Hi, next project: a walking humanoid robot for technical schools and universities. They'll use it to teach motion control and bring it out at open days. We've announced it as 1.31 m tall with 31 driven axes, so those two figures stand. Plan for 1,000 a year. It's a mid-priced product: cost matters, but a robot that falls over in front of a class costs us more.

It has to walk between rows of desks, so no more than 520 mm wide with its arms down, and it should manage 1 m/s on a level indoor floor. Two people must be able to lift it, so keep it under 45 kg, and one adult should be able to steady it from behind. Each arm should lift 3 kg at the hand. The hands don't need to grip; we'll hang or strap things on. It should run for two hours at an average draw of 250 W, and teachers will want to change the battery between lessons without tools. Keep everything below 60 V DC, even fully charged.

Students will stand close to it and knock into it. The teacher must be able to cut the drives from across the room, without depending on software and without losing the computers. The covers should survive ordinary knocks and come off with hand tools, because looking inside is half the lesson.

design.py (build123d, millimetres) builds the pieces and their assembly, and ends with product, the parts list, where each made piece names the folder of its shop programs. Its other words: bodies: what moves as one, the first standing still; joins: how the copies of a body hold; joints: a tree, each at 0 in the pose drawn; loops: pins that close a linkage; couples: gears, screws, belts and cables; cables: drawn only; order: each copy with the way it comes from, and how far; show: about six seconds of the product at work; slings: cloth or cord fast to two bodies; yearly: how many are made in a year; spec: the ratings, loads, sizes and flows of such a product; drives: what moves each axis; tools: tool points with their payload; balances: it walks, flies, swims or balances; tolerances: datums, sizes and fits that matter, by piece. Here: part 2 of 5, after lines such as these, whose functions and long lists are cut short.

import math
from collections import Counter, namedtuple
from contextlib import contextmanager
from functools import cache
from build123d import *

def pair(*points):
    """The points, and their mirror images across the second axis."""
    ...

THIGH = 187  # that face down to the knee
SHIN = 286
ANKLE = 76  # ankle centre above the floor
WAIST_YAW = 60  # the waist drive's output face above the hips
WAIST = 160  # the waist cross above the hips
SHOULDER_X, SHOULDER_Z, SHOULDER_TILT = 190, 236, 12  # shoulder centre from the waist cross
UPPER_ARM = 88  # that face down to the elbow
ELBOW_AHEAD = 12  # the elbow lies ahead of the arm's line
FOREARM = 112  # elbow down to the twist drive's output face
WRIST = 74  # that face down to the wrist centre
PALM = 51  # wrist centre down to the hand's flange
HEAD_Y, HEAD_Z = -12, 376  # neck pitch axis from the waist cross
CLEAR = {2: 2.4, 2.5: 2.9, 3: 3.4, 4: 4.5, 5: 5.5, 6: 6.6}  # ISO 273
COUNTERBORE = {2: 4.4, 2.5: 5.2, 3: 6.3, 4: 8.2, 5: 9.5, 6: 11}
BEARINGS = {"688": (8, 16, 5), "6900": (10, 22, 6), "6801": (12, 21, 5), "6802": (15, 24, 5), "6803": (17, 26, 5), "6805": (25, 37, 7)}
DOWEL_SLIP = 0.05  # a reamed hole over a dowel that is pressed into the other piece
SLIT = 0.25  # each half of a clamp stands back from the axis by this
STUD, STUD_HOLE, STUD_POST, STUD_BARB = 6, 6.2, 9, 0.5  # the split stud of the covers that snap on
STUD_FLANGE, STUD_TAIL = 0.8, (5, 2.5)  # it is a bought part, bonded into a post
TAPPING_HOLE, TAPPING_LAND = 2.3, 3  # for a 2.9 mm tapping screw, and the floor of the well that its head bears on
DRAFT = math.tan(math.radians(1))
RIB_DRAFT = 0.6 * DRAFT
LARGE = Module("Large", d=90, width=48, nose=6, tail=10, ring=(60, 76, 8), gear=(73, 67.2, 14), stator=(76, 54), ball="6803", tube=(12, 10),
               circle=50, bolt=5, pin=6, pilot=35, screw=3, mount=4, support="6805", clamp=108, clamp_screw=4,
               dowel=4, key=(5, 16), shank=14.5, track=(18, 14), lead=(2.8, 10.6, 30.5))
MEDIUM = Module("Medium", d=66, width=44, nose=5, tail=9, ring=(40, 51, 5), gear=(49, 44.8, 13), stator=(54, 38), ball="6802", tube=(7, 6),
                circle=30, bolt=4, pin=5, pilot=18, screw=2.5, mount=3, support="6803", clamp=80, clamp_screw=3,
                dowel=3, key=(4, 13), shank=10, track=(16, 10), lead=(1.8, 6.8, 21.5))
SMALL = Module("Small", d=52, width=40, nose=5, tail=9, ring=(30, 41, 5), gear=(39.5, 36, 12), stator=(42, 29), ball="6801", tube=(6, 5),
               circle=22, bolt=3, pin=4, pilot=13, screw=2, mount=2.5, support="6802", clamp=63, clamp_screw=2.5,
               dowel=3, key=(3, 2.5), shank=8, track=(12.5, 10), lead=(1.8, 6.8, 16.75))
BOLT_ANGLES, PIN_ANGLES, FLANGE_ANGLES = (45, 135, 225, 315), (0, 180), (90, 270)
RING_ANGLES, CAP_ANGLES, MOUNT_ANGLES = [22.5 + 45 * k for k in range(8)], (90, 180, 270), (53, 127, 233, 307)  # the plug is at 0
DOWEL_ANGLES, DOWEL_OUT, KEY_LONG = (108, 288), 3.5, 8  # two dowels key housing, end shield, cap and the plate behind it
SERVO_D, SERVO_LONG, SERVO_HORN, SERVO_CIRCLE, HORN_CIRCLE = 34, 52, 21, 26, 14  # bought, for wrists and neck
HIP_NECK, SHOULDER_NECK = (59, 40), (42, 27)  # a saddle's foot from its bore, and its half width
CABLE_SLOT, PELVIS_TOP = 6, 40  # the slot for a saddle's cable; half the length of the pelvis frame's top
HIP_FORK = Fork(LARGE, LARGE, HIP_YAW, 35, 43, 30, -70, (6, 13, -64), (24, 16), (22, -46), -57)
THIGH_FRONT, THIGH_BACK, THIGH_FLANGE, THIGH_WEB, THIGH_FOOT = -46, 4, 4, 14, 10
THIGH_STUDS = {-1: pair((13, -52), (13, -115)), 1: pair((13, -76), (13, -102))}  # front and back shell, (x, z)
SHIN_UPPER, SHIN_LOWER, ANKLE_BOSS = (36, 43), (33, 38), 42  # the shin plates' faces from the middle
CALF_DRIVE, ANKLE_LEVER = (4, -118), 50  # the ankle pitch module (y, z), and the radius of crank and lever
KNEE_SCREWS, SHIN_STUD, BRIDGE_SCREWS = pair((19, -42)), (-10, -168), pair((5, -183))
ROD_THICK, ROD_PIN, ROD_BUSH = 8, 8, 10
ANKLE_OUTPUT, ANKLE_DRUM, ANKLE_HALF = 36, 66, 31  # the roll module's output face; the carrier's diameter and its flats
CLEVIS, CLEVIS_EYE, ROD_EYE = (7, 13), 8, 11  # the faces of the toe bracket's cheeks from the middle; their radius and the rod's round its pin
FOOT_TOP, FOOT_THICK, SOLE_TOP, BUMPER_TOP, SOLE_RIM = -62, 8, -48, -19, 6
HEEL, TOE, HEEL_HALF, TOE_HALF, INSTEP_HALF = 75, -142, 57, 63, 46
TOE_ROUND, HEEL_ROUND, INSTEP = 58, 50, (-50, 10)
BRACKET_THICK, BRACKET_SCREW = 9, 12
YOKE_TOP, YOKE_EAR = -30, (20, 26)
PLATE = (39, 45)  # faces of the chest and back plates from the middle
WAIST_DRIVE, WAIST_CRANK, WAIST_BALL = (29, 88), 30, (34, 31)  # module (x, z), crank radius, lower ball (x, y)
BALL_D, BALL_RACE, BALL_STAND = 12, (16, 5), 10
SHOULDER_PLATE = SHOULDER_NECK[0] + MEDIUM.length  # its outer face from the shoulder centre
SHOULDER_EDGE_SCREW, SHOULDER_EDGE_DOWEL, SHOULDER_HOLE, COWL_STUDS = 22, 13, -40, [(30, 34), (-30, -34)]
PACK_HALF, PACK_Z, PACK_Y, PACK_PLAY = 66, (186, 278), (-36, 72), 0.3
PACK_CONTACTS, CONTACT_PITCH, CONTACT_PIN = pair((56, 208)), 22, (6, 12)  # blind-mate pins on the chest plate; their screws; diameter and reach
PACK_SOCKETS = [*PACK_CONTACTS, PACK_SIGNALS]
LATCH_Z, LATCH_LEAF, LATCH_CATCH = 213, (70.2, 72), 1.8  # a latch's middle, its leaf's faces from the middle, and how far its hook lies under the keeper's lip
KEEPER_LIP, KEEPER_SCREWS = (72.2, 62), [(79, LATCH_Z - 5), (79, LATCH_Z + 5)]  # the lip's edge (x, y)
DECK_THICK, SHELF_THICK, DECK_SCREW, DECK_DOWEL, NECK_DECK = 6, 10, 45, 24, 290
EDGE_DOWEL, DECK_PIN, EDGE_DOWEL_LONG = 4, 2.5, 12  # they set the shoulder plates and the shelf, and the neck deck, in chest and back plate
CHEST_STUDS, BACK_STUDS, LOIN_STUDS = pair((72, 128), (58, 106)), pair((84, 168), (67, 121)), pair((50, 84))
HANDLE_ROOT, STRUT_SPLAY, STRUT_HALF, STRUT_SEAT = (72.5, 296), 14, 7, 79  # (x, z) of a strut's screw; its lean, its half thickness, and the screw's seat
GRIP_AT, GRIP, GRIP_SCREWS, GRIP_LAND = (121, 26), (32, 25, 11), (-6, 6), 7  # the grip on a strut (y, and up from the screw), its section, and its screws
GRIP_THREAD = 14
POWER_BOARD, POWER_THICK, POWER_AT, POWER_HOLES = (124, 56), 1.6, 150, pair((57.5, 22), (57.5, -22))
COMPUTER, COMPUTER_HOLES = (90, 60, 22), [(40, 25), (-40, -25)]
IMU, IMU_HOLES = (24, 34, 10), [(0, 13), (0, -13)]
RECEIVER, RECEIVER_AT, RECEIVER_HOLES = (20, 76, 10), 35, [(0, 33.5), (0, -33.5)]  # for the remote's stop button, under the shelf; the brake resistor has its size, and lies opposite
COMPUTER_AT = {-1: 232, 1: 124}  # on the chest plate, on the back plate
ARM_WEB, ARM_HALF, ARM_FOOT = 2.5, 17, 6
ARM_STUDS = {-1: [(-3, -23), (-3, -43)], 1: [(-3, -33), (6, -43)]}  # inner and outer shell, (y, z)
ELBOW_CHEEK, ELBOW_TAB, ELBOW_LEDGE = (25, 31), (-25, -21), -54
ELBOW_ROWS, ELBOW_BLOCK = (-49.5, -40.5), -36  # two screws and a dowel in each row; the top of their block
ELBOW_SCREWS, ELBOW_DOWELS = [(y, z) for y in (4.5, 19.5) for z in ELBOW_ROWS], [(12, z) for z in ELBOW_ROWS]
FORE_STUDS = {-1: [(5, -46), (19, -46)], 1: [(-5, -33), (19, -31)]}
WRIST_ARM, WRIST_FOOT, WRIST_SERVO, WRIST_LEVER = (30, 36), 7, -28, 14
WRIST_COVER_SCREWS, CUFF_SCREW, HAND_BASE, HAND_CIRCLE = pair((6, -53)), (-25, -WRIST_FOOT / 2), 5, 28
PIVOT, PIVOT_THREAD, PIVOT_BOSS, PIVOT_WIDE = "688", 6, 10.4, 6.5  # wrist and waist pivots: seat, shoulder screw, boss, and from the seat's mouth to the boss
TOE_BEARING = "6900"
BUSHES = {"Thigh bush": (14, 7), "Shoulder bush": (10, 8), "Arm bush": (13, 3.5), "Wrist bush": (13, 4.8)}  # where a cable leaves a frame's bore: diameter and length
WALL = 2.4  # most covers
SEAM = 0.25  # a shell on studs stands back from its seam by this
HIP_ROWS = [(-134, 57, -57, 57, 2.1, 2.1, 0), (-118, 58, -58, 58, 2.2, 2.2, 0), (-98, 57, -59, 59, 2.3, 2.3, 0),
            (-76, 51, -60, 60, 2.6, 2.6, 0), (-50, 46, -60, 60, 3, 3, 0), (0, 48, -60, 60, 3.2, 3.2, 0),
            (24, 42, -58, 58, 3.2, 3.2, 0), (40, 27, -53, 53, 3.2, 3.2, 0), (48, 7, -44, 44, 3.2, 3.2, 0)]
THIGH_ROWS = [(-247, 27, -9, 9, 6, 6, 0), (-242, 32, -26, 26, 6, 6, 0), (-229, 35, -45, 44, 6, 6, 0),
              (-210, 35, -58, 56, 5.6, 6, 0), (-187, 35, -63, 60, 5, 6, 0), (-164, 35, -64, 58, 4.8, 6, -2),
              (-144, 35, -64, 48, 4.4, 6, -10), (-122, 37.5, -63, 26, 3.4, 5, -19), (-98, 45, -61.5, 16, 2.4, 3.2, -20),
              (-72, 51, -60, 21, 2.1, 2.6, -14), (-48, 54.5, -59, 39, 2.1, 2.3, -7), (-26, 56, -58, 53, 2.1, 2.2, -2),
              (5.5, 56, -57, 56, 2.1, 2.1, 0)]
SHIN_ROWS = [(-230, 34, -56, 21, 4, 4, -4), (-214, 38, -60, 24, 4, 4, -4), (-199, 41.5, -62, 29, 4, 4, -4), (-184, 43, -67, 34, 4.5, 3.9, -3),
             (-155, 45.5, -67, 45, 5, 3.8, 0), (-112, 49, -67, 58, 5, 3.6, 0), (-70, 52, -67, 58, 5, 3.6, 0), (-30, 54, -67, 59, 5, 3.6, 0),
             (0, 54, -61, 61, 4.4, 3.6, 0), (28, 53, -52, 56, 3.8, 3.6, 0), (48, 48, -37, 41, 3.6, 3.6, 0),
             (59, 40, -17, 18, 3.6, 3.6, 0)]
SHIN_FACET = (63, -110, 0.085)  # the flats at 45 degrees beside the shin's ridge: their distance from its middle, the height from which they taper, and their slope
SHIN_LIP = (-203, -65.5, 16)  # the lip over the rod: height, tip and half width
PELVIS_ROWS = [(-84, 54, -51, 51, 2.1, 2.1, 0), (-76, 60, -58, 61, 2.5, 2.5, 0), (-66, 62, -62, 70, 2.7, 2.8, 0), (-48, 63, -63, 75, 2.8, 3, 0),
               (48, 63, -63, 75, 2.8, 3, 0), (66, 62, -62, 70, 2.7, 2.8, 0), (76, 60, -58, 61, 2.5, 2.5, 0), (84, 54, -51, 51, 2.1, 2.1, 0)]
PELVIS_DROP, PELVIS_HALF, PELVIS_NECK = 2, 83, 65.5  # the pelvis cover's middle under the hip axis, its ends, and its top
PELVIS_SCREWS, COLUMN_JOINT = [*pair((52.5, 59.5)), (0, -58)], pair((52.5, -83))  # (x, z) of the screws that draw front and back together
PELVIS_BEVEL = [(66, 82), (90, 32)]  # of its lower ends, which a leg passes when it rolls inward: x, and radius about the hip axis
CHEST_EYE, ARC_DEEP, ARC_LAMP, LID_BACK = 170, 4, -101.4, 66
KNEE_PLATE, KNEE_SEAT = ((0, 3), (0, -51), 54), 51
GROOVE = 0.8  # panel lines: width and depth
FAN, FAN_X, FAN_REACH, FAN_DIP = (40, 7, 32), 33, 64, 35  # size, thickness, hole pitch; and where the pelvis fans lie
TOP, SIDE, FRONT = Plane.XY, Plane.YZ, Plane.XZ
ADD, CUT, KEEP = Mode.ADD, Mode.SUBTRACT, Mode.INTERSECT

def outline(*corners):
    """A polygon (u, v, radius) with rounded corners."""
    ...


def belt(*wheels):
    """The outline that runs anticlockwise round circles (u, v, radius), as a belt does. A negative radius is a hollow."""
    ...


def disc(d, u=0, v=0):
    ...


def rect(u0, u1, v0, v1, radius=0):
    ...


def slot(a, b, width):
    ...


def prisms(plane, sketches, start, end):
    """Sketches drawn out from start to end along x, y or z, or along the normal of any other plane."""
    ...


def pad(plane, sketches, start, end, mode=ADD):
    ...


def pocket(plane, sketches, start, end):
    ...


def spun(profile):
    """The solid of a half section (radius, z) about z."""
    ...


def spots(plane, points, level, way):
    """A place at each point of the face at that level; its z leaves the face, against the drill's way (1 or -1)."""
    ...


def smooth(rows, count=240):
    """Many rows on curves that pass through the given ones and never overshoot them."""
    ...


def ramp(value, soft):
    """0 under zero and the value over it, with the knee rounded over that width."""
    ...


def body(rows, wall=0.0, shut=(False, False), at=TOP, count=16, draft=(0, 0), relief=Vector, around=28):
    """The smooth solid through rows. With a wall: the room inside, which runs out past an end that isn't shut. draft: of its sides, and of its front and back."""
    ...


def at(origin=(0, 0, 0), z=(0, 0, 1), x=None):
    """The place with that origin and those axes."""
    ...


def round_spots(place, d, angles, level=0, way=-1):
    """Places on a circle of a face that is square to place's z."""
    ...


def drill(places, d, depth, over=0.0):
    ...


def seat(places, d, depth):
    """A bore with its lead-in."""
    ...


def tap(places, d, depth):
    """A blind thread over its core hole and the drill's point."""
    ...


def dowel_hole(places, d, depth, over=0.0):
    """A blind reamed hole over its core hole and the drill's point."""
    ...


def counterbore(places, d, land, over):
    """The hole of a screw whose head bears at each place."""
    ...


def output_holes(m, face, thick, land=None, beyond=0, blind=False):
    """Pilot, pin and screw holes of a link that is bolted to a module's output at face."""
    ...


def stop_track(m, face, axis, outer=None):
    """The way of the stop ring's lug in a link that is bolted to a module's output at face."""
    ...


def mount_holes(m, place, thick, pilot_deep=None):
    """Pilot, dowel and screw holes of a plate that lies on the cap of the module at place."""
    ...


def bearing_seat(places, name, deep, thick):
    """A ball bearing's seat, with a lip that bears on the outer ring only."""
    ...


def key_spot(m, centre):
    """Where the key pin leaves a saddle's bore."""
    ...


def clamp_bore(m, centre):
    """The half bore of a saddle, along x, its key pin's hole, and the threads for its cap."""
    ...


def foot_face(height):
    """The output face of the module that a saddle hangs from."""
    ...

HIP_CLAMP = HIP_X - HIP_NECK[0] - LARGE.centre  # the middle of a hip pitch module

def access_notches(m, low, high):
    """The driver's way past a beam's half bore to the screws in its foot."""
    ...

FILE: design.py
def make_thigh_frame():
    """Its web is thick, for the torque of the hip yaw drive."""
    half, drum, front, back = LARGE.seat / 2, LARGE.clamp / 2, THIGH_FRONT, THIGH_BACK
    inside = outline((front + THIGH_FLANGE, -THIGH_FOOT, 6.5), (50, -THIGH_FOOT), (50, -52), (back - THIGH_FLANGE, -52, 6.5),
                     (back - THIGH_FLANGE, -122, 6.5), (50, -122), (50, -142), (28, -142, 6.5), (0, -133, 40), (-26, -141, 6.5),
                     (front + THIGH_FLANGE, -141, 6.5))
    with BuildPart() as part:
        pad(SIDE, outline((front, 0, 6), (34, 0, 3), (34, -16, 10), (back, -62, 20), (back, -118, 20), (36, -144, 30), (drum, -168, 20),
                          (drum, SLIT - THIGH), (-drum, SLIT - THIGH), (-drum, -165, 20), (front, -140, 20)), -half, half)
        for way in (-1, 1):
            pocket(SIDE, inside, way * THIGH_WEB / 2, way * half)
        pocket(SIDE, rect(-12.5, 12.5, -30, -THIGH_FOOT, 4.2), -half, half)
        drill(spots(FRONT, pair(*[(x, z) for x in (10, 14.5, 19) for z in (-23, -27.5, -32)]), front, 1), 2.6, THIGH_FLANGE)
        clamp_bore(LARGE, Pos(0, 0, -THIGH))
        access_notches(LARGE, -160, -125)
        output_holes(LARGE, foot_face(0), THIGH_FOOT, blind=True)
        stop_track(LARGE, foot_face(0), "hip yaw")
        drill(spots(FRONT, THIGH_STUDS[-1], front, 1), STUD_HOLE, THIGH_FLANGE)
        drill(spots(FRONT, THIGH_STUDS[1], back, -1), STUD_HOLE, THIGH_FLANGE)
    return part.part


KNEE_OUTPUT = at((LARGE.centre, 0, 0), (1, 0, 0), (0, 1, 0))
CALF = at((SHIN_LOWER[0] - MEDIUM.length, *CALF_DRIVE), (-1, 0, 0), (0, 1, 0))


def shin_plate(way):
    """What both shin plates share: knee cheek, calf, lattice and ankle eye."""
    (near, far), (inner, outer), (y, z) = SHIN_UPPER, SHIN_LOWER, CALF_DRIVE
    eye = [(12, -212, 60), (19, -250, 60), (19, -SHIN - 19, 19)]
    shape = outline((-34, 34, 34), (34, 34, 34), (34, -34, 60), (y + 23, -76, 60), (y + 23, z - 32, 14), (12, -176, 20), *pair(*eye),
                    (-12, -184, 10), (y - 23, -172, 12), (y - 23, -92, 30), (-34, -46, 40))
    pad(SIDE, shape, way * inner, way * far)
    pocket(SIDE, rect(-50, 50, -68, 50), way * inner, way * near)
    pocket(SIDE, rect(-50, 50, -320, -78), way * outer, way * far)
    pad(SIDE, disc(34, 0, -SHIN), way * outer, way * ANKLE_BOSS)
    cells = [(0, -203 - 14 * k) for k in range(4)] + [(u, -210 - 14 * k) for k in range(1, 4) for u in (-6.5, 6.5)]
    pocket(SIDE, [outline((u + 4.6, v, 1.7), (u, v + 6, 1.7), (u - 4.6, v, 1.7), (u, v - 6, 1.7)) for u, v in cells], way * (outer - 3), way * outer)
    bearing_seat(spots(SIDE, [(0, -SHIN)], way * ANKLE_BOSS, -way), "6900", 6, ANKLE_BOSS - inner)
    drill(spots(SIDE, KNEE_SCREWS, way * far, -way), 3, far - near)
    drill(spots(SIDE, [SHIN_STUD], way * outer, -way), STUD_HOLE, outer - inner)
    counterbore(spots(SIDE, BRIDGE_SCREWS, way * (inner + 2.5), -way), 4, 2.5, 3)


def make_shin_drive_plate():
    with BuildPart() as part:
        shin_plate(1)
        pad(SIDE, disc(64), LARGE.centre, SHIN_UPPER[0])
        output_holes(LARGE, KNEE_OUTPUT, SHIN_UPPER[1] - LARGE.centre, 6)
        mount_holes(MEDIUM, CALF, SHIN_LOWER[1] - SHIN_LOWER[0])
        pocket(SIDE, [slot((0, 0), (0, -26), CABLE_SLOT), slot((0, -48), (6, -82), 14)], LARGE.centre, SHIN_UPPER[1])
    return part.part


def make_shin_bearing_plate():
    with BuildPart() as part:
        shin_plate(-1)
        bearing_seat(spots(SIDE, [(0, 0)], -SHIN_UPPER[0], -1), LARGE.support, 6, SHIN_UPPER[1] - SHIN_UPPER[0])
        pocket(SIDE, [slot((0, -48), (0, -82), 14), slot(CALF_DRIVE, (6, -158), 12)], -SHIN_UPPER[1], -LARGE.centre)
    return part.part


def make_shin_bridge():
    half, level = SHIN_LOWER[0], BRIDGE_SCREWS[0][1]
    with BuildPart() as part:
        pad(FRONT, outline(*pair((half, level + 5), (half, -240), (half - 2, -240), (half - 2, -229, 9))), -10, 10)
        pocket(FRONT, rect(5 - half, half - 5, -223, level - 6, 6.5), -10, 10)
        for way in (-1, 1):
            tap(spots(SIDE, BRIDGE_SCREWS, way * half, -way), 4, 9)
    return part.part


def make_ankle_crank():
    post = SHIN_LOWER[0] - MEDIUM.length + ROD_THICK / 2 + 0.2
    with BuildPart() as part:
        pad(TOP, belt((0, 0, 22), (-ANKLE_LEVER, 0, 7.2)), 0, 6)
        pad(TOP, disc(14, -ANKLE_LEVER), post, 0)
        output_holes(MEDIUM, Location(), 6, 3.5)
        tap(spots(TOP, [(-ANKLE_LEVER, 0)], post, 1), 6, 11)
    return part.part


ROD_TOP = (CALF_DRIVE[0], CALF_DRIVE[1] + SHIN)


def make_ankle_rod():
    (y, z), eye = ROD_TOP, ROD_EYE
    with BuildPart() as part:
        pad(SIDE, outline((-eye, -eye, eye), (eye, -eye, eye), (eye, 5, eye), (4.5, 16, 8), (4.5, 34, 20), (1, 54, 20), (y - 1.5, z - 28, 20), (y + 8, z - 5, 8),
                          (y + 8, z + 8, 8), (y - 8, z + 8, 8), (y - 8, z - 8, 20), (y - 10.5, z - 26, 30), (-8, 52, 20), (-4.5, 32, 20),
                          (-4.5, 16, 8), (-eye, 5, eye)), -ROD_THICK / 2, ROD_THICK / 2)
        seat(spots(SIDE, [ROD_TOP], ROD_THICK / 2, -1), ROD_BUSH, ROD_THICK)
        seat(spots(SIDE, [(0, 0)], ROD_THICK / 2, -1), BALL_RACE[0], ROD_THICK)
    return part.part


ANKLE_DRIVE = at((0, ANKLE_OUTPUT, 0), (0, 1, 0), (0, 0, 1))
ANKLE_FLOOR = ANKLE_OUTPUT - SMALL.length
ANKLE_NOSE = ANKLE_FLOOR - 8.5  # the shoulder of the carrier's stub


def make_ankle_carrier():
    """The round housing of the roll module, with the pitch trunnions on two flats and a stub for the toe bracket's bearing."""
    front, back = ANKLE_FLOOR - 8, 12
    with BuildPart() as part:
        pad(FRONT, disc(ANKLE_DRUM), front, back)
        pad(FRONT, rect(-ANKLE_HALF, ANKLE_HALF, -ANKLE_DRUM, ANKLE_DRUM), front, back, KEEP)
        pad(FRONT, disc(12), ANKLE_NOSE, front)
        pad(FRONT, disc(BEARINGS[TOE_BEARING][0]), ANKLE_NOSE - BEARINGS[TOE_BEARING][2], ANKLE_NOSE)
        for way in (-1, 1):
            pad(SIDE, disc(12), way * ANKLE_HALF, way * (ANKLE_BOSS - 6))
            pad(SIDE, disc(10), way * ANKLE_HALF, way * ANKLE_BOSS)
            tap(spots(SIDE, [(0, 0)], way * ANKLE_BOSS, -way), 4, 9)
        seat(spots(FRONT, [(0, 0)], back, -1), SMALL.rim + 0.2, back - ANKLE_FLOOR)
        mount_holes(SMALL, ANKLE_DRIVE, 8, 6.5)
        drill(round_spots(ANKLE_DRIVE, SMALL.rim_circle, MOUNT_ANGLES, front - ANKLE_OUTPUT, 1), COUNTERBORE[2.5], 3)
        pocket(TOP, rect(-11, 11, ANKLE_FLOOR - 1, ANKLE_FLOOR + 7, 3.2), 24, ANKLE_DRUM / 2)  # the way to the plug
    return part.part


def foot_bracket(radius, face):
    pad(FRONT, belt((0, 0, radius), (-17, FOOT_TOP + 2, 2), (17, FOOT_TOP + 2, 2)), face, face + BRACKET_THICK)
    tap(spots(TOP, pair((BRACKET_SCREW, face + BRACKET_THICK / 2)), FOOT_TOP, 1), 5, 12)


HEEL_OUTPUT = at((0, ANKLE_OUTPUT, 0), (0, 1, 0), (1, 0, 0))
FOOT_SCREWS = [*pair((BRACKET_SCREW, ANKLE_OUTPUT + BRACKET_THICK / 2)), *pair((BRACKET_SCREW, ANKLE_NOSE - BRACKET_THICK / 2)), (0, -ANKLE_LEVER)]


def make_heel_bracket():
    with BuildPart() as part:
        foot_bracket(21, ANKLE_OUTPUT)
        output_holes(SMALL, HEEL_OUTPUT, BRACKET_THICK, 5)
    return part.part


def make_toe_bracket():
    """The roll axis's front bearing, and the clevis that holds the rod's ball on that axis."""
    (inner, outer), face, tip = CLEVIS, ANKLE_NOSE - BRACKET_THICK, -ANKLE_LEVER - CLEVIS_EYE
    with BuildPart() as part:
        foot_bracket(15, face)
        pad(SIDE, outline((face, FOOT_TOP), (face, CLEVIS_EYE), (tip, CLEVIS_EYE, CLEVIS_EYE), (tip, FOOT_TOP)), -outer, outer)
        pocket(FRONT, [rect(-inner, inner, -19, 20, 4.2), rect(-inner, inner, FOOT_TOP + 17, -23, 4.2)], tip, face)
        bearing_seat(spots(FRONT, [(0, 0)], ANKLE_NOSE, -1), TOE_BEARING, BEARINGS[TOE_BEARING][2], BRACKET_THICK)
        drill(spots(SIDE, [(-ANKLE_LEVER, 0)], outer, -1), ROD_PIN, outer)
        drill(spots(SIDE, [(-ANKLE_LEVER, 0)], -outer, 1), 6, outer)
        tap(spots(TOP, FOOT_SCREWS[-1:], FOOT_TOP, 1), 5, 12)
    return part.part


def footprint(inset):
    toe, heel, instep = TOE_HALF - inset, HEEL_HALF - inset, INSTEP_HALF - inset
    return outline(*pair((toe, TOE + inset, TOE_ROUND - inset), (toe, -56, 26 - inset), (instep, -32, 14 + inset), (instep, -10, 14 + inset), (heel, 6, 26 - inset),
                         (heel, HEEL - inset, HEEL_ROUND - inset)))


def make_foot_plate():
    with BuildPart() as part:
        pad(TOP, footprint(SOLE_RIM), FOOT_TOP - FOOT_THICK, FOOT_TOP)
        pocket(TOP, [rect(-30, 30, -16, 26, 8), rect(-26, 26, -112, -66, 8)], FOOT_TOP - 5, FOOT_TOP)
        counterbore(spots(TOP, FOOT_SCREWS, FOOT_TOP - 2.8, 1), 5, 2.8, FOOT_THICK)
    return part.part


# ================================================================ Waist and torso frame
WAIST_MODULE = at((0, 0, WAIST_YAW - WAIST), (0, 0, -1), (0, -1, 0))
COLUMN_SCREWS = pair((46, -14))


def make_waist_yoke():
    low, (x, y) = WAIST_YAW - WAIST + LARGE.length, WAIST_BALL
    (inner, outer), face = YOKE_EAR, y - BALL_STAND
    ear = [(inner, -11, 2), (outer, -11, 2), (outer, face - 8, 4.2), (x + 6, face - 8, 1), (x + 6, face, 1), (inner, face, 2)]
    with BuildPart() as part:
        pad(TOP, disc(108), low, YOKE_TOP)
        for way in (-1, 1):
            pad(TOP, outline(*[(way * u, v, r) for u, v, r in ear]), YOKE_TOP, 11)
            bearing_seat(spots(SIDE, [(0, 0)], way * YOKE_EAR[1], -way), PIVOT, 5, 6)
        drill(spots(FRONT, pair((x, 0)), face, -1), 5, 8)
        mount_holes(LARGE, WAIST_MODULE, YOKE_TOP - low)
        drill(spots(TOP, COLUMN_SCREWS, YOKE_TOP, -1), 3, YOKE_TOP - low)
        pocket(TOP, slot((0, -50), (0, -60), 13), low, YOKE_TOP)
    return part.part


def pivot_bosses(plane, face, tip):
    """On both sides: the boss that a pivot bearing's inner ring is screwed against."""
    for way in (-1, 1):
        pad(plane, disc(PIVOT_BOSS), way * face, way * tip)
        tap(spots(plane, [(0, 0)], way * tip, -way), PIVOT_THREAD, 8.5)


def make_waist_cross():
    wide, long = YOKE_EAR[0] - 1, PLATE[0] - 1
    with BuildPart() as part:
        pad(TOP, outline(*pair((9, -long, 2), (9, -16, 6), (wide, -9, 2), (wide, 9, 2), (9, 16, 6), (9, long, 2))), -8, 8)
        pivot_bosses(SIDE, wide, YOKE_EAR[1] - PIVOT_WIDE)
        pivot_bosses(FRONT, long, PLATE[1] - PIVOT_WIDE)
    return part.part


def make_waist_crank():
    with BuildPart() as part:
        pad(TOP, belt((0, 0, 16), (WAIST_CRANK, 0, 6)), 0, 6)
        output_holes(SMALL, Location(), 6, 4)
        drill(spots(TOP, [(WAIST_CRANK, 0)], 6, -1), 5, 6)
    return part.part


WAIST_ROD = math.hypot(WAIST_DRIVE[0] + WAIST_CRANK - WAIST_BALL[0], WAIST_DRIVE[1])


def make_waist_rod():
    near, far = 20, WAIST_ROD - 20
    with BuildPart() as part:
        pad(TOP, belt((0, 0, 11), (near, -16.5, -12), (far, -16.5, -12), (WAIST_ROD, 0, 11), (far, 16.5, -12), (near, 16.5, -12)), -2.5, 2.5)
        seat(spots(TOP, [(0, 0), (WAIST_ROD, 0)], 2.5, -1), BALL_RACE[0], 5)
    return part.part


def waist_module(way):
    return at((way * WAIST_DRIVE[0], SMALL.length - PLATE[0], WAIST_DRIVE[1]), (0, 1, 0), (0, 0, 1))


def shoulder_axis(way):
    """The shoulder centre, with x along the pitch axis; the right side is the left one turned round."""
    return Pos(way * SHOULDER_X, 0, SHOULDER_Z) * Rot(0, 0, 90 - 90 * way) * Rot(0, -SHOULDER_TILT, 0)


SHOULDER_MODULE = at((-SHOULDER_NECK[0], 0, 0), (1, 0, 0), (0, 0, -1))
SHELF = PACK_Z[0]


def shoulder_edge(reach):
    """Two places (x, z) on the edge of the left shoulder plate."""
    return [(p.X, p.Z) for p in [(shoulder_axis(1) * Pos(-SHOULDER_PLATE - 4, 0, v)).position for v in (-reach, reach)]]


EDGE_SCREWS = pair(*shoulder_edge(SHOULDER_EDGE_SCREW), (DECK_SCREW, SHELF - SHELF_THICK / 2), (DECK_SCREW, NECK_DECK - DECK_THICK / 2))
EDGE_DOWELS = {EDGE_DOWEL: pair(*shoulder_edge(SHOULDER_EDGE_DOWEL), (DECK_DOWEL, SHELF - SHELF_THICK / 2)), DECK_PIN: pair((DECK_DOWEL, NECK_DECK - DECK_THICK / 2))}


def torso_plate(way, studs, top):
    """What the chest and back plates share: outline, roll pivot, edge screws and dowels, the computer's threads and stud holes."""
    pad(FRONT, outline((0, -21, 13), *pair((58, 52, 20), (64, 104, 20), (82, 120, 10), (101, 178, 10), (97, 208, 20), *top)), way * PLATE[0], way * PLATE[1])
    outer = spots(FRONT, [(0, 0)], way * PLATE[1], -way)
    bearing_seat(outer, PIVOT, 5, 6)
    drill(spots(FRONT, EDGE_SCREWS, way * PLATE[1], -way), CLEAR[3], 6)
    for d, points in EDGE_DOWELS.items():
        drill(spots(FRONT, points, way * PLATE[1], -way), d + DOWEL_SLIP, 6)
    drill(spots(FRONT, studs, way * PLATE[1], -way), STUD_HOLE, 6)
    drill(spots(FRONT, [(u, v + COMPUTER_AT[way]) for u, v in COMPUTER_HOLES], way * PLATE[1], -way), 3, 6)
    pocket(FRONT, [outline((0, 14, 6.5), *pair((32, 54, 6.5))), *[slot((s * 70, 146), (s * 75, 160), 13) for s in (-1, 1)]], way * PLATE[0], way * PLATE[1])


def make_chest_plate():
    with BuildPart() as part:
        torso_plate(-1, CHEST_STUDS, [(82, 271, 8), (54, 271, 7), (52, NECK_DECK, 2)])
        for way in (-1, 1):
            mount_holes(SMALL, waist_module(way), 6)
        drill(spots(FRONT, [(u, v + POWER_AT) for u, v in POWER_HOLES], -PLATE[1], 1), 3, 6)
        pocket(FRONT, [rect(-40, 40, 121, 170, 6.5), rect(-32, 32, 196, 272, 8), rect(-64, -48, 226, 262, 7)], -PLATE[1], -PLATE[0])
        drill(spots(FRONT, PACK_SOCKETS, -PLATE[1], 1), 11, 6)
        drill(spots(FRONT, [(x, z + way * CONTACT_PITCH / 2) for x, z in PACK_SOCKETS for way in (-1, 1)], -PLATE[1], 1), 3, 6)
    return part.part


HANDLE_SCREWS = pair(HANDLE_ROOT)


def pack_outline(grown=0.0):
    return rect(-PACK_HALF - grown, PACK_HALF + grown, PACK_Z[0] - grown, PACK_Z[1] + grown, 6.5)


def make_latch_keeper():
    """The battery's latch hooks under its lip, and the battery's face stops on its end."""
    x, y = KEEPER_LIP
    wall = x + LATCH_CATCH + 0.4
    with BuildPart() as part:
        pad(TOP, outline((wall, PLATE[1]), (83.5, PLATE[1]), (83.5, LID_BACK), (x, LID_BACK), (x, y), (wall, y)), LATCH_Z - 10, LATCH_Z + 10)
        counterbore(spots(FRONT, KEEPER_SCREWS, PLATE[1] + 6, -1), 3, 6, LID_BACK - PLATE[1])
    return part.part


def make_back_plate():
    with BuildPart() as part:
        torso_plate(1, BACK_STUDS + LOIN_STUDS, [(84, 270, 20), (80, 305, 4), (62, 305, 4), (52, 292, 8)])
        pocket(FRONT, [pack_outline(PACK_PLAY), rect(-32, 32, 66, 170, 8)], *PLATE)
        drill(spots(FRONT, pair(*KEEPER_SCREWS), PLATE[1], -1), 3, 6)
        drill(spots(FRONT, HANDLE_SCREWS, PLATE[1], -1), 6, 6)
    return part.part


def shoulder_dowels(way):
    return spots(FRONT, [(-SHOULDER_PLATE - 4, v * SHOULDER_EDGE_DOWEL) for v in (-1, 1)], way * PLATE[0], -way)


def make_shoulder_plate():
    face = -SHOULDER_PLATE
    with BuildPart() as part:
        pad(SIDE, rect(-PLATE[0], PLATE[0], -48, 42, 4), face - 8, face)
        mount_holes(MEDIUM, SHOULDER_MODULE, 8)
        drill(spots(SIDE, COWL_STUDS, face, -1), STUD_HOLE, 8)
        drill(spots(SIDE, [(0, SHOULDER_HOLE)], face, -1), BUSHES["Shoulder bush"][0], 8)
        for way in (-1, 1):
            tap(spots(FRONT, [(face - 4, v * SHOULDER_EDGE_SCREW) for v in (-1, 1)], way * PLATE[0], -way), 3, 7)
            dowel_hole(shoulder_dowels(way), EDGE_DOWEL, EDGE_DOWEL_LONG / 2)
    return part.part


def deck_dowels(thick, way):
    return spots(FRONT, pair((DECK_DOWEL, -thick / 2)), way * PLATE[0], -way)


def deck(thick, half_wide, dowel):
    pad(TOP, rect(-half_wide, half_wide, -PLATE[0], PLATE[0]), -thick, 0)
    for way in (-1, 1):
        tap(spots(FRONT, pair((DECK_SCREW, -thick / 2)), way * PLATE[0], -way), 3, 7)
        dowel_hole(deck_dowels(thick, way), dowel, EDGE_DOWEL_LONG / 2)
    pocket(TOP, [rect(s * 35 - 18, s * 35 + 18, -28, 28, 8) for s in (-1, 1)], -thick, 0)

def make_battery_shelf():
    """Two rails guide the pack onto its pins."""
    rail = PACK_HALF + PACK_PLAY
    with BuildPart() as part:
        deck(SHELF_THICK, rail + 3, EDGE_DOWEL)
        for way in (-1, 1):
            pad(TOP, rect(way * rail, way * (rail + 3), -PLATE[0], PLATE[0]), 0, 12)
        tap(spots(TOP, [*IMU_HOLES, *[(side * RECEIVER_AT + u, v) for side in (-1, 1) for u, v in RECEIVER_HOLES]], -SHELF_THICK, 1), 3, 6.5)
    return part.part


def make_neck_deck():
    """Two ribs hold the pack down."""
    with BuildPart() as part:
        deck(DECK_THICK, 58, DECK_PIN)
        for way in (-1, 1):
            pad(TOP, rect(way * 55, way * 58, -PLATE[0], PLATE[0]), PACK_Z[1] + PACK_PLAY - NECK_DECK, -DECK_THICK)
        counterbore(round_spots(Pos(0, HEAD_Y, 0), SERVO_CIRCLE, BOLT_ANGLES, -3, 1), 2.5, 3, 3)
    return part.part


def strut_place(way):
    """A handle strut's frame: on its screw, leaning in toward the grip."""
    return Pos(way * HANDLE_ROOT[0], 0, HANDLE_ROOT[1]) * Rot(0, -way * STRUT_SPLAY, 0)


def strut_blade():
    y, z = GRIP_AT
    side = outline((68, -60, 3.2), (84, -60, 5), (90, -27, 60), (y + 17, z - 8, 14), (y + 17, z + 13.6, 12), (y - 14, z + 13.6, 12), (98, 19, 18), (68, 16, 3.2))
    with BuildPart() as part:
        pad(SIDE, side, -STRUT_HALF, STRUT_HALF)
        fillet([edge for edge in part.edges() if abs(edge.center().X) > STRUT_HALF - 0.1], 2.5)
    return part.part


def strut_skin(way):
    """A strut runs from the grip down the back, beside the battery. Its outer side is pocketed between ribs, and a boss guides its screw."""
    y, z = GRIP_AT
    pockets = [outline((93, 10, 1.5), (y - 3, 10, 3), (y + 13, z - 5, 6), (y + 13, z + 9.6, 8), (y - 11, z + 9.6, 8), (102, 17, 10)),
               outline((80, -10, 1.5), (82, -27, 1), (85.5, -27, 1.5), (100, -10, 1))]
    with BuildPart() as part:
        add(strut_blade())
        add(strut_foot())
        pad(FRONT, disc(16), 94, y)
        pocket(SIDE, pockets, way * (GRIP_LAND - STRUT_HALF), way * 12)
    return part.part


def strut_foot():
    """It stands on the back plate, through the back cover."""
    return prisms(FRONT, rect(1 - STRUT_HALF, STRUT_HALF - 1, -8, 8, 3), PLATE[1], 90)[0]


def strut_casting(way):
    """Its inner edge follows the back cover."""
    with BuildPart() as part:
        add(strut_skin(way))
        add(strut_place(way).inverse() * torso_body(-0.7) - strut_foot(), mode=CUT)
        pocket(SIDE, [disc(CLEAR[5], GRIP_AT[0] + u, GRIP_AT[1]) for u in GRIP_SCREWS], -STRUT_HALF, STRUT_HALF)
    return part.part


def strut_bore():
    """The well of a strut's screw, and its hole."""
    return Rot(-90, 0, 0) * spun([(0, PLATE[1]), (CLEAR[6] / 2, PLATE[1]), (CLEAR[6] / 2, STRUT_SEAT), (5.3, STRUT_SEAT), (5.3, FAR), (0, FAR)])


def handle_strut(way):
    with BuildPart() as part:
        add(strut_casting(way))
        add(strut_bore(), mode=CUT)
    return part.part


def make_left_handle_strut():
    return handle_strut(1)


def make_right_handle_strut():
    return handle_strut(-1)


def grip_seats(way, level=0.0):
    """Where the grip's screws enter its mitred end, or so far out from it."""
    return [strut_place(way) * p for p in spots(SIDE, [(GRIP_AT[0] + u, GRIP_AT[1]) for u in GRIP_SCREWS], way * (level - STRUT_HALF), -way)]


GRIP_END = (strut_place(1) * Pos(-STRUT_HALF, *GRIP_AT)).position


def make_handle_grip():
    wide, high, corner = GRIP
    with BuildPart() as part:
        pad(SIDE, Pos(GRIP_END.Y, GRIP_END.Z) * rect(-wide / 2, wide / 2, -high / 2, high / 2, corner), -80, 80)
        for way in (-1, 1):
            pocket(Plane(strut_place(way) * SIDE.location), disc(FAR), -way * STRUT_HALF, way * 40)
            tap(grip_seats(way), 5, GRIP_THREAD)
    return part.part


NECK_FOOT = NECK_DECK + SERVO_LONG - HEAD_Z
NECK_SERVO = at((SERVO_LONG / 2, 0, 0), (1, 0, 0), (0, 1, 0))


def make_neck_bracket():
    face = -SERVO_LONG / 2
    with BuildPart() as part:
        pad(TOP, outline((face, -17), (14, -17, 14), (14, 17, 14), (face, 17)), NECK_FOOT, NECK_FOOT + 4)
        pad(SIDE, outline(*pair((17, NECK_FOOT), (17, 17, 17))), face - 4, face)
        drill(round_spots(Location(), HORN_CIRCLE, BOLT_ANGLES, NECK_FOOT, 1), CLEAR[2.5], 4)
        drill(round_spots(NECK_SERVO, SERVO_CIRCLE, BOLT_ANGLES, -SERVO_LONG), CLEAR[2.5], 4)
    return part.part


# ================================================================ Arms: drawn for the left side, and turned round for the right
ELBOW_CENTRE = Pos(0, -ELBOW_AHEAD, -UPPER_ARM)


def make_upper_arm_frame():
    half, drum, y, inside = SMALL.seat / 2, SMALL.clamp / 2, -ELBOW_AHEAD, ARM_HALF - 3.5
    with BuildPart() as part:
        pad(SIDE, belt((ARM_HALF - 2, -2, 2), (2 - ARM_HALF, -2, 2), (-ARM_HALF - 7, -51, -7), (y, -UPPER_ARM, drum), (ARM_HALF + 20, -71, -20)), -half, half)
        pocket(SIDE, rect(-60, 60, -FAR, SLIT - UPPER_ARM), -half, half)
        for way in (-1, 1):
            pocket(SIDE, outline((-inside, -ARM_FOOT, 3.2), (-inside, -50, 3.2), (6 - inside, -58, 3.2), (inside, -58, 3.2), (inside, -ARM_FOOT, 3.2)), way * ARM_WEB, way * half)
        pocket(SIDE, rect(-inside, inside, -17, -ARM_FOOT, 3.2), -half, half)
        clamp_bore(SMALL, ELBOW_CENTRE)
        dowel_hole([key_spot(SMALL, ELBOW_CENTRE * Rot(0, 0, 180))], SMALL.key[0], KEY_LONG / 2, 1)  # the right arm's key
        access_notches(SMALL, -UPPER_ARM + 6, -50)
        output_holes(SMALL, foot_face(0), ARM_FOOT, beyond=2.5)
        stop_track(SMALL, foot_face(0), "arm yaw")
        drill(spots(SIDE, ARM_STUDS[-1] + ARM_STUDS[1], ARM_WEB, -1), STUD_HOLE, 2 * ARM_WEB)
    return part.part


ELBOW_OUTPUT = at((SMALL.centre, 0, 0), (1, 0, 0), (0, 1, 0))


def make_elbow_cheek():
    thick = ELBOW_CHEEK[1] - ELBOW_CHEEK[0]
    with BuildPart() as part:
        pad(SIDE, belt((0, 0, 17), (-5, -33, 6), (1, ELBOW_LEDGE + 2, 2), (23, ELBOW_LEDGE + 2, 2), (19, -30, 7)), *ELBOW_CHEEK)
        seat([ELBOW_OUTPUT * Rot(180, 0, 0)], SMALL.pilot, thick)
        seat(round_spots(ELBOW_OUTPUT, SMALL.circle, PIN_ANGLES, 0, 1), SMALL.pin, thick)
        for places, d in (([ELBOW_OUTPUT * Pos(0, 0, thick)], SMALL.pilot), (round_spots(ELBOW_OUTPUT, SMALL.circle, PIN_ANGLES, thick), SMALL.pin)):
            seat(places, d, thick)  # the right arm uses its other face
        drill(spots(SIDE, ELBOW_DOWELS, ELBOW_CHEEK[1], -1), 5, thick)
        drill(round_spots(ELBOW_OUTPUT, SMALL.circle, BOLT_ANGLES, 0, 1), CLEAR[SMALL.bolt], thick)
        drill(spots(SIDE, ELBOW_SCREWS, ELBOW_CHEEK[1], -1), CLEAR[4], thick)
        drill(spots(SIDE, FORE_STUDS[1], ELBOW_CHEEK[1], -1), STUD_HOLE, thick)
        pocket(SIDE, slot((0, 0), (0, -17), 5), *ELBOW_CHEEK)
    return part.part


TWIST_MODULE = at((0, 0, -FOREARM), (0, 0, -1), (1, 0, 0))  # on the forearm's line


def make_elbow_bridge():
    low = SMALL.length - FOREARM
    with BuildPart() as part:
        pad(TOP, rect(ELBOW_TAB[0], 27.5, -25.5, 25.5, 11), low, ELBOW_LEDGE)
        pad(TOP, rect(11, ELBOW_CHEEK[0], -12, 12, 1), ELBOW_LEDGE, ELBOW_BLOCK)
        pad(TOP, rect(*ELBOW_TAB, -13, 13), ELBOW_LEDGE, -40)
        mount_holes(SMALL, TWIST_MODULE, ELBOW_LEDGE - low)
        drill(spots(SIDE, [(y - ELBOW_AHEAD, z) for y, z in ELBOW_SCREWS], ELBOW_CHEEK[0], -1), 4, 14)
        dowel_hole(spots(SIDE, [(y - ELBOW_AHEAD, z) for y, z in ELBOW_DOWELS], ELBOW_CHEEK[0], -1), 5, 6)
        drill(spots(SIDE, [(y - ELBOW_AHEAD, z) for y, z in FORE_STUDS[-1]], ELBOW_TAB[0], 1), STUD_HOLE, 4)
    return part.part


PITCH_SERVO = at((SERVO_LONG - WRIST_ARM[0], 0, WRIST_SERVO), (1, 0, 0), (0, 1, 0))
ROLL_SERVO = at((0, -WRIST_ARM[0], 0), (0, -1, 0), (0, 0, 1))
LINK_FACE = SERVO_LONG - WRIST_ARM[0] + 3  # where the wrist's link bears on its crank and on the carrier


def make_wrist_fork():
    inner, outer = WRIST_ARM
    with BuildPart() as part:
        pad(SIDE, belt((17, -1, 1), (-17, -1, 1), (0, WRIST_SERVO - 6, 18), (0, -WRIST, 13), (0, WRIST_SERVO - 6, 18)), -outer, outer)
        pocket(FRONT, rect(-inner, inner, -100, -WRIST_FOOT, 3.2), -20, 20)
        for way in (-1, 1):
            pocket(FRONT, outline((way * 31, 0.5), (way * 37, 0.5), (way * 37, -10)), -20, 20)
            bearing_seat(spots(SIDE, [(0, -WRIST)], way * outer, -way), PIVOT, 5, outer - inner)
            drill(spots(SIDE, WRIST_COVER_SCREWS, way * outer, -way), 2.5, outer - inner)
            tap(spots(FRONT, [(-way * CUFF_SCREW[0], CUFF_SCREW[1])], way * 18, -way), 3, 7)
        output_holes(SMALL, foot_face(0), WRIST_FOOT, 4)
        stop_track(SMALL, foot_face(0), "forearm twist", SMALL.stop_reach + 2)
        drill(round_spots(PITCH_SERVO, SERVO_CIRCLE, BOLT_ANGLES, -SERVO_LONG), CLEAR[2.5], outer - inner)
    return part.part


def make_wrist_crank():
    with BuildPart() as part:
        pad(TOP, belt((0, 0, 10.5), (-WRIST_LEVER, 0, 4)), 0, 3)
        counterbore(round_spots(Location(), HORN_CIRCLE, BOLT_ANGLES, 1.4), 2.5, 1.4, 2)
        drill(spots(TOP, [(-WRIST_LEVER, 0)], 3, -1), 3, 3)
    return part.part


def make_wrist_link():
    ends = [(0, 0), (WRIST + WRIST_SERVO, 0)]
    with BuildPart() as part:
        pad(TOP, slot(*ends, 8), 0, 2.8)
        drill(spots(TOP, ends, 2.8, -1), 4, 2.8)
    return part.part


def make_wrist_carrier():
    floor, back = SERVO_LONG - WRIST_ARM[0], WRIST_ARM[0] - 1
    with BuildPart() as part:
        pad(FRONT, disc(42) & rect(-19.5, 19.5, -19.5, 19.5), -floor, back)
        pad(SIDE, belt((0, 0, 6), (-WRIST_LEVER, 0, 4)), -LINK_FACE, LINK_FACE)
        pivot_bosses(SIDE, LINK_FACE, WRIST_ARM[1] - PIVOT_WIDE)
        pad(FRONT, disc(PIVOT_BOSS), back, WRIST_ARM[1] - PIVOT_WIDE)
        seat(spots(FRONT, [(0, 0)], -floor, 1), SERVO_D + 0.2, 2 * floor)
        drill(spots(FRONT, [(0, 0)], WRIST_ARM[1] - PIVOT_WIDE, -1), PIVOT_THREAD, 9)
        counterbore(round_spots(ROLL_SERVO, SERVO_CIRCLE, BOLT_ANGLES, -SERVO_LONG - 4, 1), 2.5, 4, 3)
        tap(spots(SIDE, [(-WRIST_LEVER, 0)], LINK_FACE, -1), 3, 4.5)
        drill(spots(TOP, [(0, 0)], 19.5, -1), 7, 4)
    return part.part


def make_hand_bracket():
    inner, outer = WRIST_ARM
    with BuildPart() as part:
        pad(FRONT, outline(*pair((8, -PALM), (8, -30, 20), (13, -10, 20), (13, 13, 13))), -outer, outer)
        pocket(SIDE, rect(-inner, inner, HAND_BASE - PALM, 30, 4.2), -20, 20)
        pad(TOP, outline(*pair((8, -inner), (8, -25, 6), (25, -13, 16), (25, 13, 16), (8, 25, 6), (8, inner))), -PALM, HAND_BASE - PALM)
        drill(round_spots(ROLL_SERVO, HORN_CIRCLE, BOLT_ANGLES, 0, 1), CLEAR[2.5], outer - inner)
        bearing_seat(spots(FRONT, [(0, 0)], outer, -1), PIVOT, 5, outer - inner)
        drill(round_spots(Location(), HAND_CIRCLE, BOLT_ANGLES, -PALM, 1), CLEAR[3], HAND_BASE)
    return part.part


# ================================================================ Covers
FAR = 400  # well outside any piece


def across(z):
    """For rows that run along x."""
    return Plane((0, 0, z), (0, 0, -1), (1, 0, 0))


def frustum(plane, low, start, high, end):
    way = -1 if plane is FRONT else 1
    return Solid.make_loft([(plane.offset(way * level) * s).outer_wire() for s, level in ((low, start), (high, end))], ruled=True)


def half(plane, way, start=SEAM):
    """Keeps what lies on one side of a seam."""
    pad(plane, rect(-FAR, FAR, -FAR, FAR), way * start, way * FAR, KEEP)


def snap_pin(grip, stem, slit, root):
    """A split pin that snaps through a frame whose face is z = 0, and lets go at a firm pull; stem: its half section above that face."""
    pin, tip, heel = STUD / 2, -grip - 2.8, -grip - 0.1
    barbs = spun([(0, tip), (pin - 0.5, tip), (pin + STUD_BARB, heel - STUD_BARB - 0.3), (pin + STUD_BARB, heel - STUD_BARB), (pin, heel), (0, heel)])
    stud = spun([(0, tip), (pin - 0.5, tip), (pin, tip + 0.95), (pin, 0), *stem]) + (barbs & prisms(TOP, rect(-STUD, STUD, -1.5, 1.5), tip, 0)[0])
    return stud.cut(*prisms(TOP, rect(-slit / 2, slit / 2, -STUD, STUD), tip, root))


def posts(places, reach):
    """A cover's hollow posts, each with the seat of a snap stud."""
    bore, seat_top, outside, long = STUD_TAIL[0] / 2, STUD_FLANGE + STUD_TAIL[1], STUD_POST / 2 - 0.4, 70
    post = spun([(bore, STUD_FLANGE), (outside, STUD_FLANGE), (outside + RIB_DRAFT * long, long), (bore - RIB_DRAFT * long, long), (bore, seat_top)])
    add([(p * post) & reach for p in places])


def screw_wells(points, reach):
    """In a back shell: a well at each point (x, z), down to the floor at the seam that a tapping screw's head bears on."""
    walled = lambda x, z: (x + math.copysign(2, x), z) if x else (x, z - 2)  # each is tied to the wall beside it
    add([tapered(FRONT, lambda by: slot(p, walled(*p), 9 + 2 * by), 0, 80, RIB_DRAFT) & reach for p in points])
    add(well_bores(points), mode=CUT)
    pocket(FRONT, [disc(CLEAR[3] - 0.2, *p) for p in points], 0, TAPPING_LAND)


def well_bores(points):
    return [frustum(FRONT, disc(6, *p), TAPPING_LAND, disc(6 + 160 * RIB_DRAFT, *p), 83) for p in points]


def screw_posts(points, reach):
    """In the front shell that those screws draw to it."""
    add([frustum(FRONT, disc(5.8, *p), 0, disc(5.8 + 160 * RIB_DRAFT, *p), -80) & reach for p in points])
    add([frustum(FRONT, disc(TAPPING_HOLE + 0.1, *p), 0, disc(TAPPING_HOLE - 0.15, *p), -12) for p in points], mode=CUT)


def tapered(plane, shape, start, end, lean=DRAFT):
    """A sketch drawn out from start to end; shape(by) gives it grown by the draft on its way."""
    return frustum(plane, shape(0), start, shape(lean * abs(end - start)), end)


def roof(level, way, lean=DRAFT, seam=FRONT):
    """All that lies above (way 1) or below a level at the seam's plane, from which it leans away to both sides by the draft."""
    return prisms(SIDE if seam is FRONT else FRONT, outline((0, level), *pair((150, level - way * 150 * lean), (150, level + way * 160))), -150, 150)[0]


def drafted(plane, sketch, start, end, lean):
    """Cuts a sketch along a mould's pull; on its way the cut rises (lean 1) or sinks (-1) by the draft."""
    way = -1 if plane is FRONT else 1
    add(Solid.extrude(plane.offset(way * start) * sketch, plane.z_dir * way * (end - start) + Vector(0, 0, lean * DRAFT * abs(end - start))), mode=CUT)


def notch(half_wide, floor, radius):
    """A notch down from above, whose floor rises from the seam by the draft."""
    return outline((0, floor), *pair((half_wide, floor + DRAFT * half_wide, radius), (half_wide, 90)))


def lens(u0, u1, v, wide, middle):
    """A slot along u that is widest at middle, so that both halves of a mould draw from it."""
    return belt((u0, v, wide / 2 - 0.6), (middle, v, wide / 2), (u1, v, wide / 2 - 0.6), (middle, v, wide / 2))


def louvres(d, pitch, wide, angle, u=0, v=0):
    """Parallel slots that fill a circle."""
    count = int((d - 6) / pitch / 2)
    reach = lambda k: math.sqrt((d / 2) ** 2 - (k * pitch) ** 2)
    return [Pos(u, v) * Rot(0, 0, angle) * rect(-reach(k), reach(k), k * pitch - wide / 2, k * pitch + wide / 2) for k in range(-count, count + 1)]


# ---------------------------------------------------------------- Legs
HIP_POSTS = spots(FRONT, pair(HIP_FORK.stud), -HIP_FORK.outer, 1)
THIGH_POSTS = {way: spots(FRONT, THIGH_STUDS[way], face, -way) for way, face in ((-1, THIGH_FRONT), (1, THIGH_BACK))}
SHIN_POSTS = {way: spots(SIDE, [SHIN_STUD], way * SHIN_LOWER[1], -way) for way in (-1, 1)}


def hip_body(front, wall=0.0):
    """The front has a raised oval on its face; the back is smooth."""
    plain = body(HIP_ROWS, wall, (False, True), draft=(DRAFT, 0))
    oval = [(slot((0, 0), (0, -60), wide - 2 * wall), y) for wide, y in ((74, -36), (72 + wall / 2, wall / 2 - 52), (50 + wall, wall - 63))]
    return plain.fuse(frustum(FRONT, *oval[0], *oval[1]), frustum(FRONT, *oval[1], *oval[2])) if front else plain


def hip_skin(front):
    with BuildPart() as part:
        add(hip_body(front))
        pads = [frustum(SIDE, lens(-21, 21, z, 19, 0), way * 50, lens(-14, 14, z, 8, 0), way * 61) for way in (-1, 1) for z in (-103, -123)]
        add([p & body(HIP_ROWS, -1.6, draft=(DRAFT, 0)) for p in pads])
    return part.part


def hip_shell(front):
    """The back is drawn turned round."""
    with BuildPart() as part:
        add(hip_skin(front))
        add(hip_body(front, WALL), mode=CUT)
        half(FRONT, -1)
        pocket(SIDE, notch(HIP_FORK.inner, -88.5, 18), -70, 70)
        drafted(FRONT, rect(-70, 70, -140, HIP_ROWS[0][0] + 1.2), 0, -64, -1)
        posts(HIP_POSTS, hip_body(front, WALL / 2))
    return part.part


def make_hip_cover():
    return hip_shell(True)


def make_hip_back_cover():
    return hip_shell(False)


def thigh_body(wall=0.0):
    floor = THIGH_ROWS[0][0] + wall + 0.05
    keel = prisms(SIDE, outline((0, floor), *pair((90, floor + 90 * DRAFT), (90, 90))), -90, 90)[0]
    return body(THIGH_ROWS, wall, (True, False), draft=(1.5 * DRAFT, 0)) & keel


def thigh_side(way):
    """What lies before or behind the seam. The seam follows the widest line."""
    line = [Vector(row[6] + way * SEAM, row[0]) for row in smooth(THIGH_ROWS, 16)]
    low, high = line[0] - Vector(0, 30), line[-1] + Vector(0, 30)
    round_back = Wire.make_polygon([line[-1], high, Vector(way * 95, high.Y), Vector(way * 95, low.Y), low, line[0]], close=False)
    return prisms(SIDE, Face(Wire([Edge.make_spline(line), *round_back.edges()])), -90, 90)[0]


def thigh_skin(way):
    with BuildPart() as part:
        add(thigh_body())
        if way < 0:
            add(thigh_body(-1.6) & prisms(FRONT, rect(-20, 20, -206, -132, 8), -80, -40)[0])
        else:
            arch = [outline(*pair((36 + by, -90), (44 + by, -46, 40 + by), (40 + by, -22 + by, 16 + by))) for by in (GROOVE, 0)]
            seams = (arch[0] - arch[1] - rect(-60, 60, -100, -80)) + rect(-GROOVE / 2, GROOVE / 2, -21.5, -2)
            add(prisms(FRONT, seams.faces()[0], -15, 80)[0] - thigh_body(0.6), mode=CUT)
    return part.part


def thigh_shell(way):
    top = THIGH_ROWS[-1][0]
    with BuildPart() as part:
        add(thigh_skin(way))
        add(thigh_body(WALL), mode=CUT)
        add(thigh_side(way), mode=KEEP)
        rim = outline((-70, top + 0.2), (-34, top - 0.7), (-28, 0.5), (-2, 0), (70, 1.3), (70, 9), (-70, 9))
        pocket(SIDE, [slot((0, -THIGH), (-20 * way, 0.4 - THIGH), LARGE.rim + 2), lens(-22, 6, -28, 16.5, -3), rim], -70, 70)
        pocket(FRONT, slot((-12, -28), (12, -28), 16) if way < 0 else slot((0, -202), (0, -222), 13), way * 30, way * 70)
        posts(THIGH_POSTS[way], thigh_body(WALL / 2))
    return part.part


def make_thigh_front():
    return thigh_shell(-1)


def make_thigh_back():
    return thigh_shell(1)


def shin_body(wall=0.0):
    distance, start, slope = SHIN_FACET

    def facets(x, y, z):
        over = ramp((abs(x) - y) * math.sqrt(0.5) - distance + wall + slope * ramp(start - z, 40), 3) * math.sqrt(0.5)
        return Vector(x - math.copysign(over, x), y + over, z)

    return body(SHIN_ROWS, wall, (False, True), count=24, draft=(0, 1.2 * DRAFT), relief=facets, around=56)


def shin_skin(way):
    z, tip, wide = SHIN_LIP
    ledge = lambda y: outline((y, z - 2), (y + 9, z - 2), (y + 9, z + 8), (y, z + 2, 1.5))
    return shin_body() + frustum(SIDE, ledge(tip), -way, ledge(tip + 5), way * wide)


def knee_recess(way):
    top, foot, wide = KNEE_PLATE
    return frustum(SIDE, slot(top, foot, wide + 0.6), way * KNEE_SEAT, slot(top, foot, wide + 1), way * 60)


def shin_shell(way):
    gap, (top, foot, wide), within = SHIN_UPPER[0] + 0.3, KNEE_PLATE, shin_body(WALL / 2)
    with BuildPart() as part:
        add(shin_skin(way))
        add(shin_body(WALL) - frustum(SIDE, slot(top, foot, wide + 3), way * (KNEE_SEAT - 2.2), slot(top, foot, wide + 5), way * 60), mode=CUT)
        half(SIDE, way)
        foot_edge = outline((-80, SHIN_LIP[0]), (-55, SHIN_LIP[0], 6), (-42, -225, 14), (-15, -225, 12), (-13, -212), (13, -212), (13, -226), (60, -228.5), (60, -250), (-80, -250))
        drafted(SIDE, foot_edge, 0, way * 60, -1)
        add([frustum(SIDE, disc(7.4, *p), way * SHIN_UPPER[1], disc(7.8, *p), way * (KNEE_SEAT - 1)) for p in KNEE_SCREWS])
        add(knee_recess(way), mode=CUT)
        add([frustum(SIDE, disc(CLEAR[3] + 0.3, *p), way * SHIN_UPPER[1], disc(CLEAR[3], *p), way * KNEE_SEAT) for p in KNEE_SCREWS], mode=CUT)
        pocket(SIDE, disc(38), way * 40, way * 60)
        pocket(FRONT, notch(gap, -25.5, 14), -90, 1)
        pocket(FRONT, notch(gap + 3.5, -97.5, 14), 0, 90)
        pocket(SIDE, slot((0, -207), (0, -260), 30), way * 20, way * 60)
        posts(SHIN_POSTS[way], within)
    return part.part


def make_shin_left_shell():
    return shin_shell(1)


def make_shin_right_shell():
    return shin_shell(-1)


def knee_plate_skin():
    top, foot, wide = KNEE_PLATE
    with BuildPart() as part:
        pad(SIDE, slot(top, foot, wide), KNEE_SEAT, KNEE_SEAT + 1.2)
        add(frustum(SIDE, slot(top, foot, wide), KNEE_SEAT + 1.2, slot(top, foot, wide - 10), KNEE_SEAT + 3.2))
        pocket(SIDE, [disc(COUNTERBORE[3], *p) for p in KNEE_SCREWS], KNEE_SEAT + 1.5, KNEE_SEAT + 4)
    return part.part


def make_knee_plate():
    with BuildPart() as part:
        add(knee_plate_skin())
        pocket(SIDE, disc(37), KNEE_SEAT, KNEE_SEAT + 1)
        pocket(SIDE, [*louvres(36, 4.6, 2.2, 45), *[disc(CLEAR[3], *p) for p in KNEE_SCREWS]], KNEE_SEAT, KNEE_SEAT + 4)
    return part.part


def sole_body():
    return Solid.make_loft([(Pos(0, 0, z) * footprint(inset)).outer_wire() for z, inset in ((-ANKLE, 7), (3 - ANKLE, 3.8), (10 - ANKLE, 1.2), (SOLE_TOP, 0))])


def sole_hollows():
    """The foot plate's bed, and the low rim at the instep."""
    start, end = INSTEP
    return [*prisms(TOP, footprint(SOLE_RIM - 0.05), FOOT_TOP - FOOT_THICK, SOLE_TOP),
            *prisms(SIDE, outline((start, SOLE_TOP), (start + 8, FOOT_TOP, 6), (end - 8, FOOT_TOP, 6), (end, SOLE_TOP)), -70, 70)]


def make_sole():
    with BuildPart() as part:
        add(sole_body())
        for hollow in sole_hollows():
            add(hollow, mode=CUT)
    return part.part


def bumper(way, wide, end, corner, start):
    """A horseshoe of foam that stands on the foot plate, inside the sole's rim, and leans in over it."""
    def shape(inset):
        return outline(*pair((wide - inset, end - way * inset, corner - inset), (wide - inset, start - way * 5)))

    with BuildPart() as part:
        loft([Pos(0, 0, z) * shape(inset) for z, inset in ((SOLE_TOP, 1), (SOLE_TOP + 12, 2), (BUMPER_TOP - 6, 5.5), (BUMPER_TOP, 12))])
        add(frustum(TOP, shape(SOLE_RIM + 0.7), FOOT_TOP, shape(SOLE_RIM + 0.3), SOLE_TOP))
        add(frustum(TOP, shape(19), FOOT_TOP, shape(20), SOLE_TOP), mode=CUT)
        add(frustum(TOP, shape(20), SOLE_TOP, shape(19), BUMPER_TOP), mode=CUT)
        pocket(SIDE, outline((start + way * 9, FOOT_TOP), (start, SOLE_TOP), (start + way * 4, BUMPER_TOP, 12), (start + way * 24, BUMPER_TOP + 1),
                             (start - way * 9, BUMPER_TOP + 9), (start - way * 9, FOOT_TOP)), -70, 70)
    return part.part


def make_toe_bumper():
    return bumper(-1, TOE_HALF, TOE, TOE_ROUND, INSTEP[0] - 9)


def make_heel_bumper():
    return bumper(1, HEEL_HALF, HEEL, HEEL_ROUND, INSTEP[1] + 2)


# ---------------------------------------------------------------- Pelvis and waist
def fan_place(way):
    """The face that a pelvis fan is screwed to; z points into the pelvis."""
    return Rot(90 - FAN_DIP, 0, 0) * Pos(way * FAN_X, 0, -FAN_REACH)


FAN_SCREWS = [(FAN[2] / 2, FAN[2] / 2), (-FAN[2] / 2, -FAN[2] / 2)]


@cache
def pelvis_body(wall=0.0):
    """A barrel across the hips, and the neck that rises from it. Its lower ends are bevelled where a leg rolls inward, all along the leg's swing."""
    end, neck = PELVIS_HALF - wall, 60 - wall
    plan = outline(*pair((end - 90 * DRAFT, -90), (end, 0), (end - 90 * DRAFT, 90)))
    bevel = lambda by: outline(*pair(*[(x - 1.1 * wall - by, -radius) for x, radius in PELVIS_BEVEL], (90, 80)))
    swing = [SIDE.offset(x) * slot((0, 0), (0, 90), 2 * radius) for x, radius in pair(*[(x + 0.6 - 1.1 * wall, radius) for x, radius in PELVIS_BEVEL])]
    with BuildPart() as part:
        add(body(PELVIS_ROWS, wall, at=across(-PELVIS_DROP), count=24, draft=(DRAFT, 0)))
        pad(TOP, plan, -90, 90, KEEP)
        add(tapered(FRONT, bevel, 0, -90) + tapered(FRONT, bevel, 0, 90), mode=KEEP)
        add(Solid.make_loft([swing[k].outer_wire() for k in (1, 0, 3, 2)], ruled=True), mode=KEEP)
        add(spun([(0, 24), (neck - 3, 24), (neck + 2, 42, 30), (neck, 58, 30), (neck, PELVIS_NECK + 1 + wall), (0, PELVIS_NECK + 1 + wall)]))
    return part.part


def pelvis_gutter(x, way, wall=0.0):
    """The gutter in the underside, in which a screw holds the cover to a hip clamp."""
    floor = -LARGE.clamp / 2 - TAPPING_LAND + 1.5 * wall
    return tapered(FRONT, lambda by: rect(x - 4 - wall - by, x + 4 + wall + by, -90, floor + by, 1 + wall), 0, way * 80, RIB_DRAFT)


def pelvis_skin(way):
    with BuildPart() as part:
        add(pelvis_body())
        crease = -2 if way > 0 else 5
        add(prisms(FRONT, rect(-72, 72, crease - GROOVE / 2, crease + GROOVE / 2), way * 40, way * 90)[0] - pelvis_body(0.6), mode=CUT)
        add([pelvis_gutter(x, way) for x in (-HIP_CLAMP, HIP_CLAMP)] + well_bores(PELVIS_SCREWS) * (way > 0), mode=CUT)
        add(roof(PELVIS_NECK, 1), mode=CUT)
    return part.part
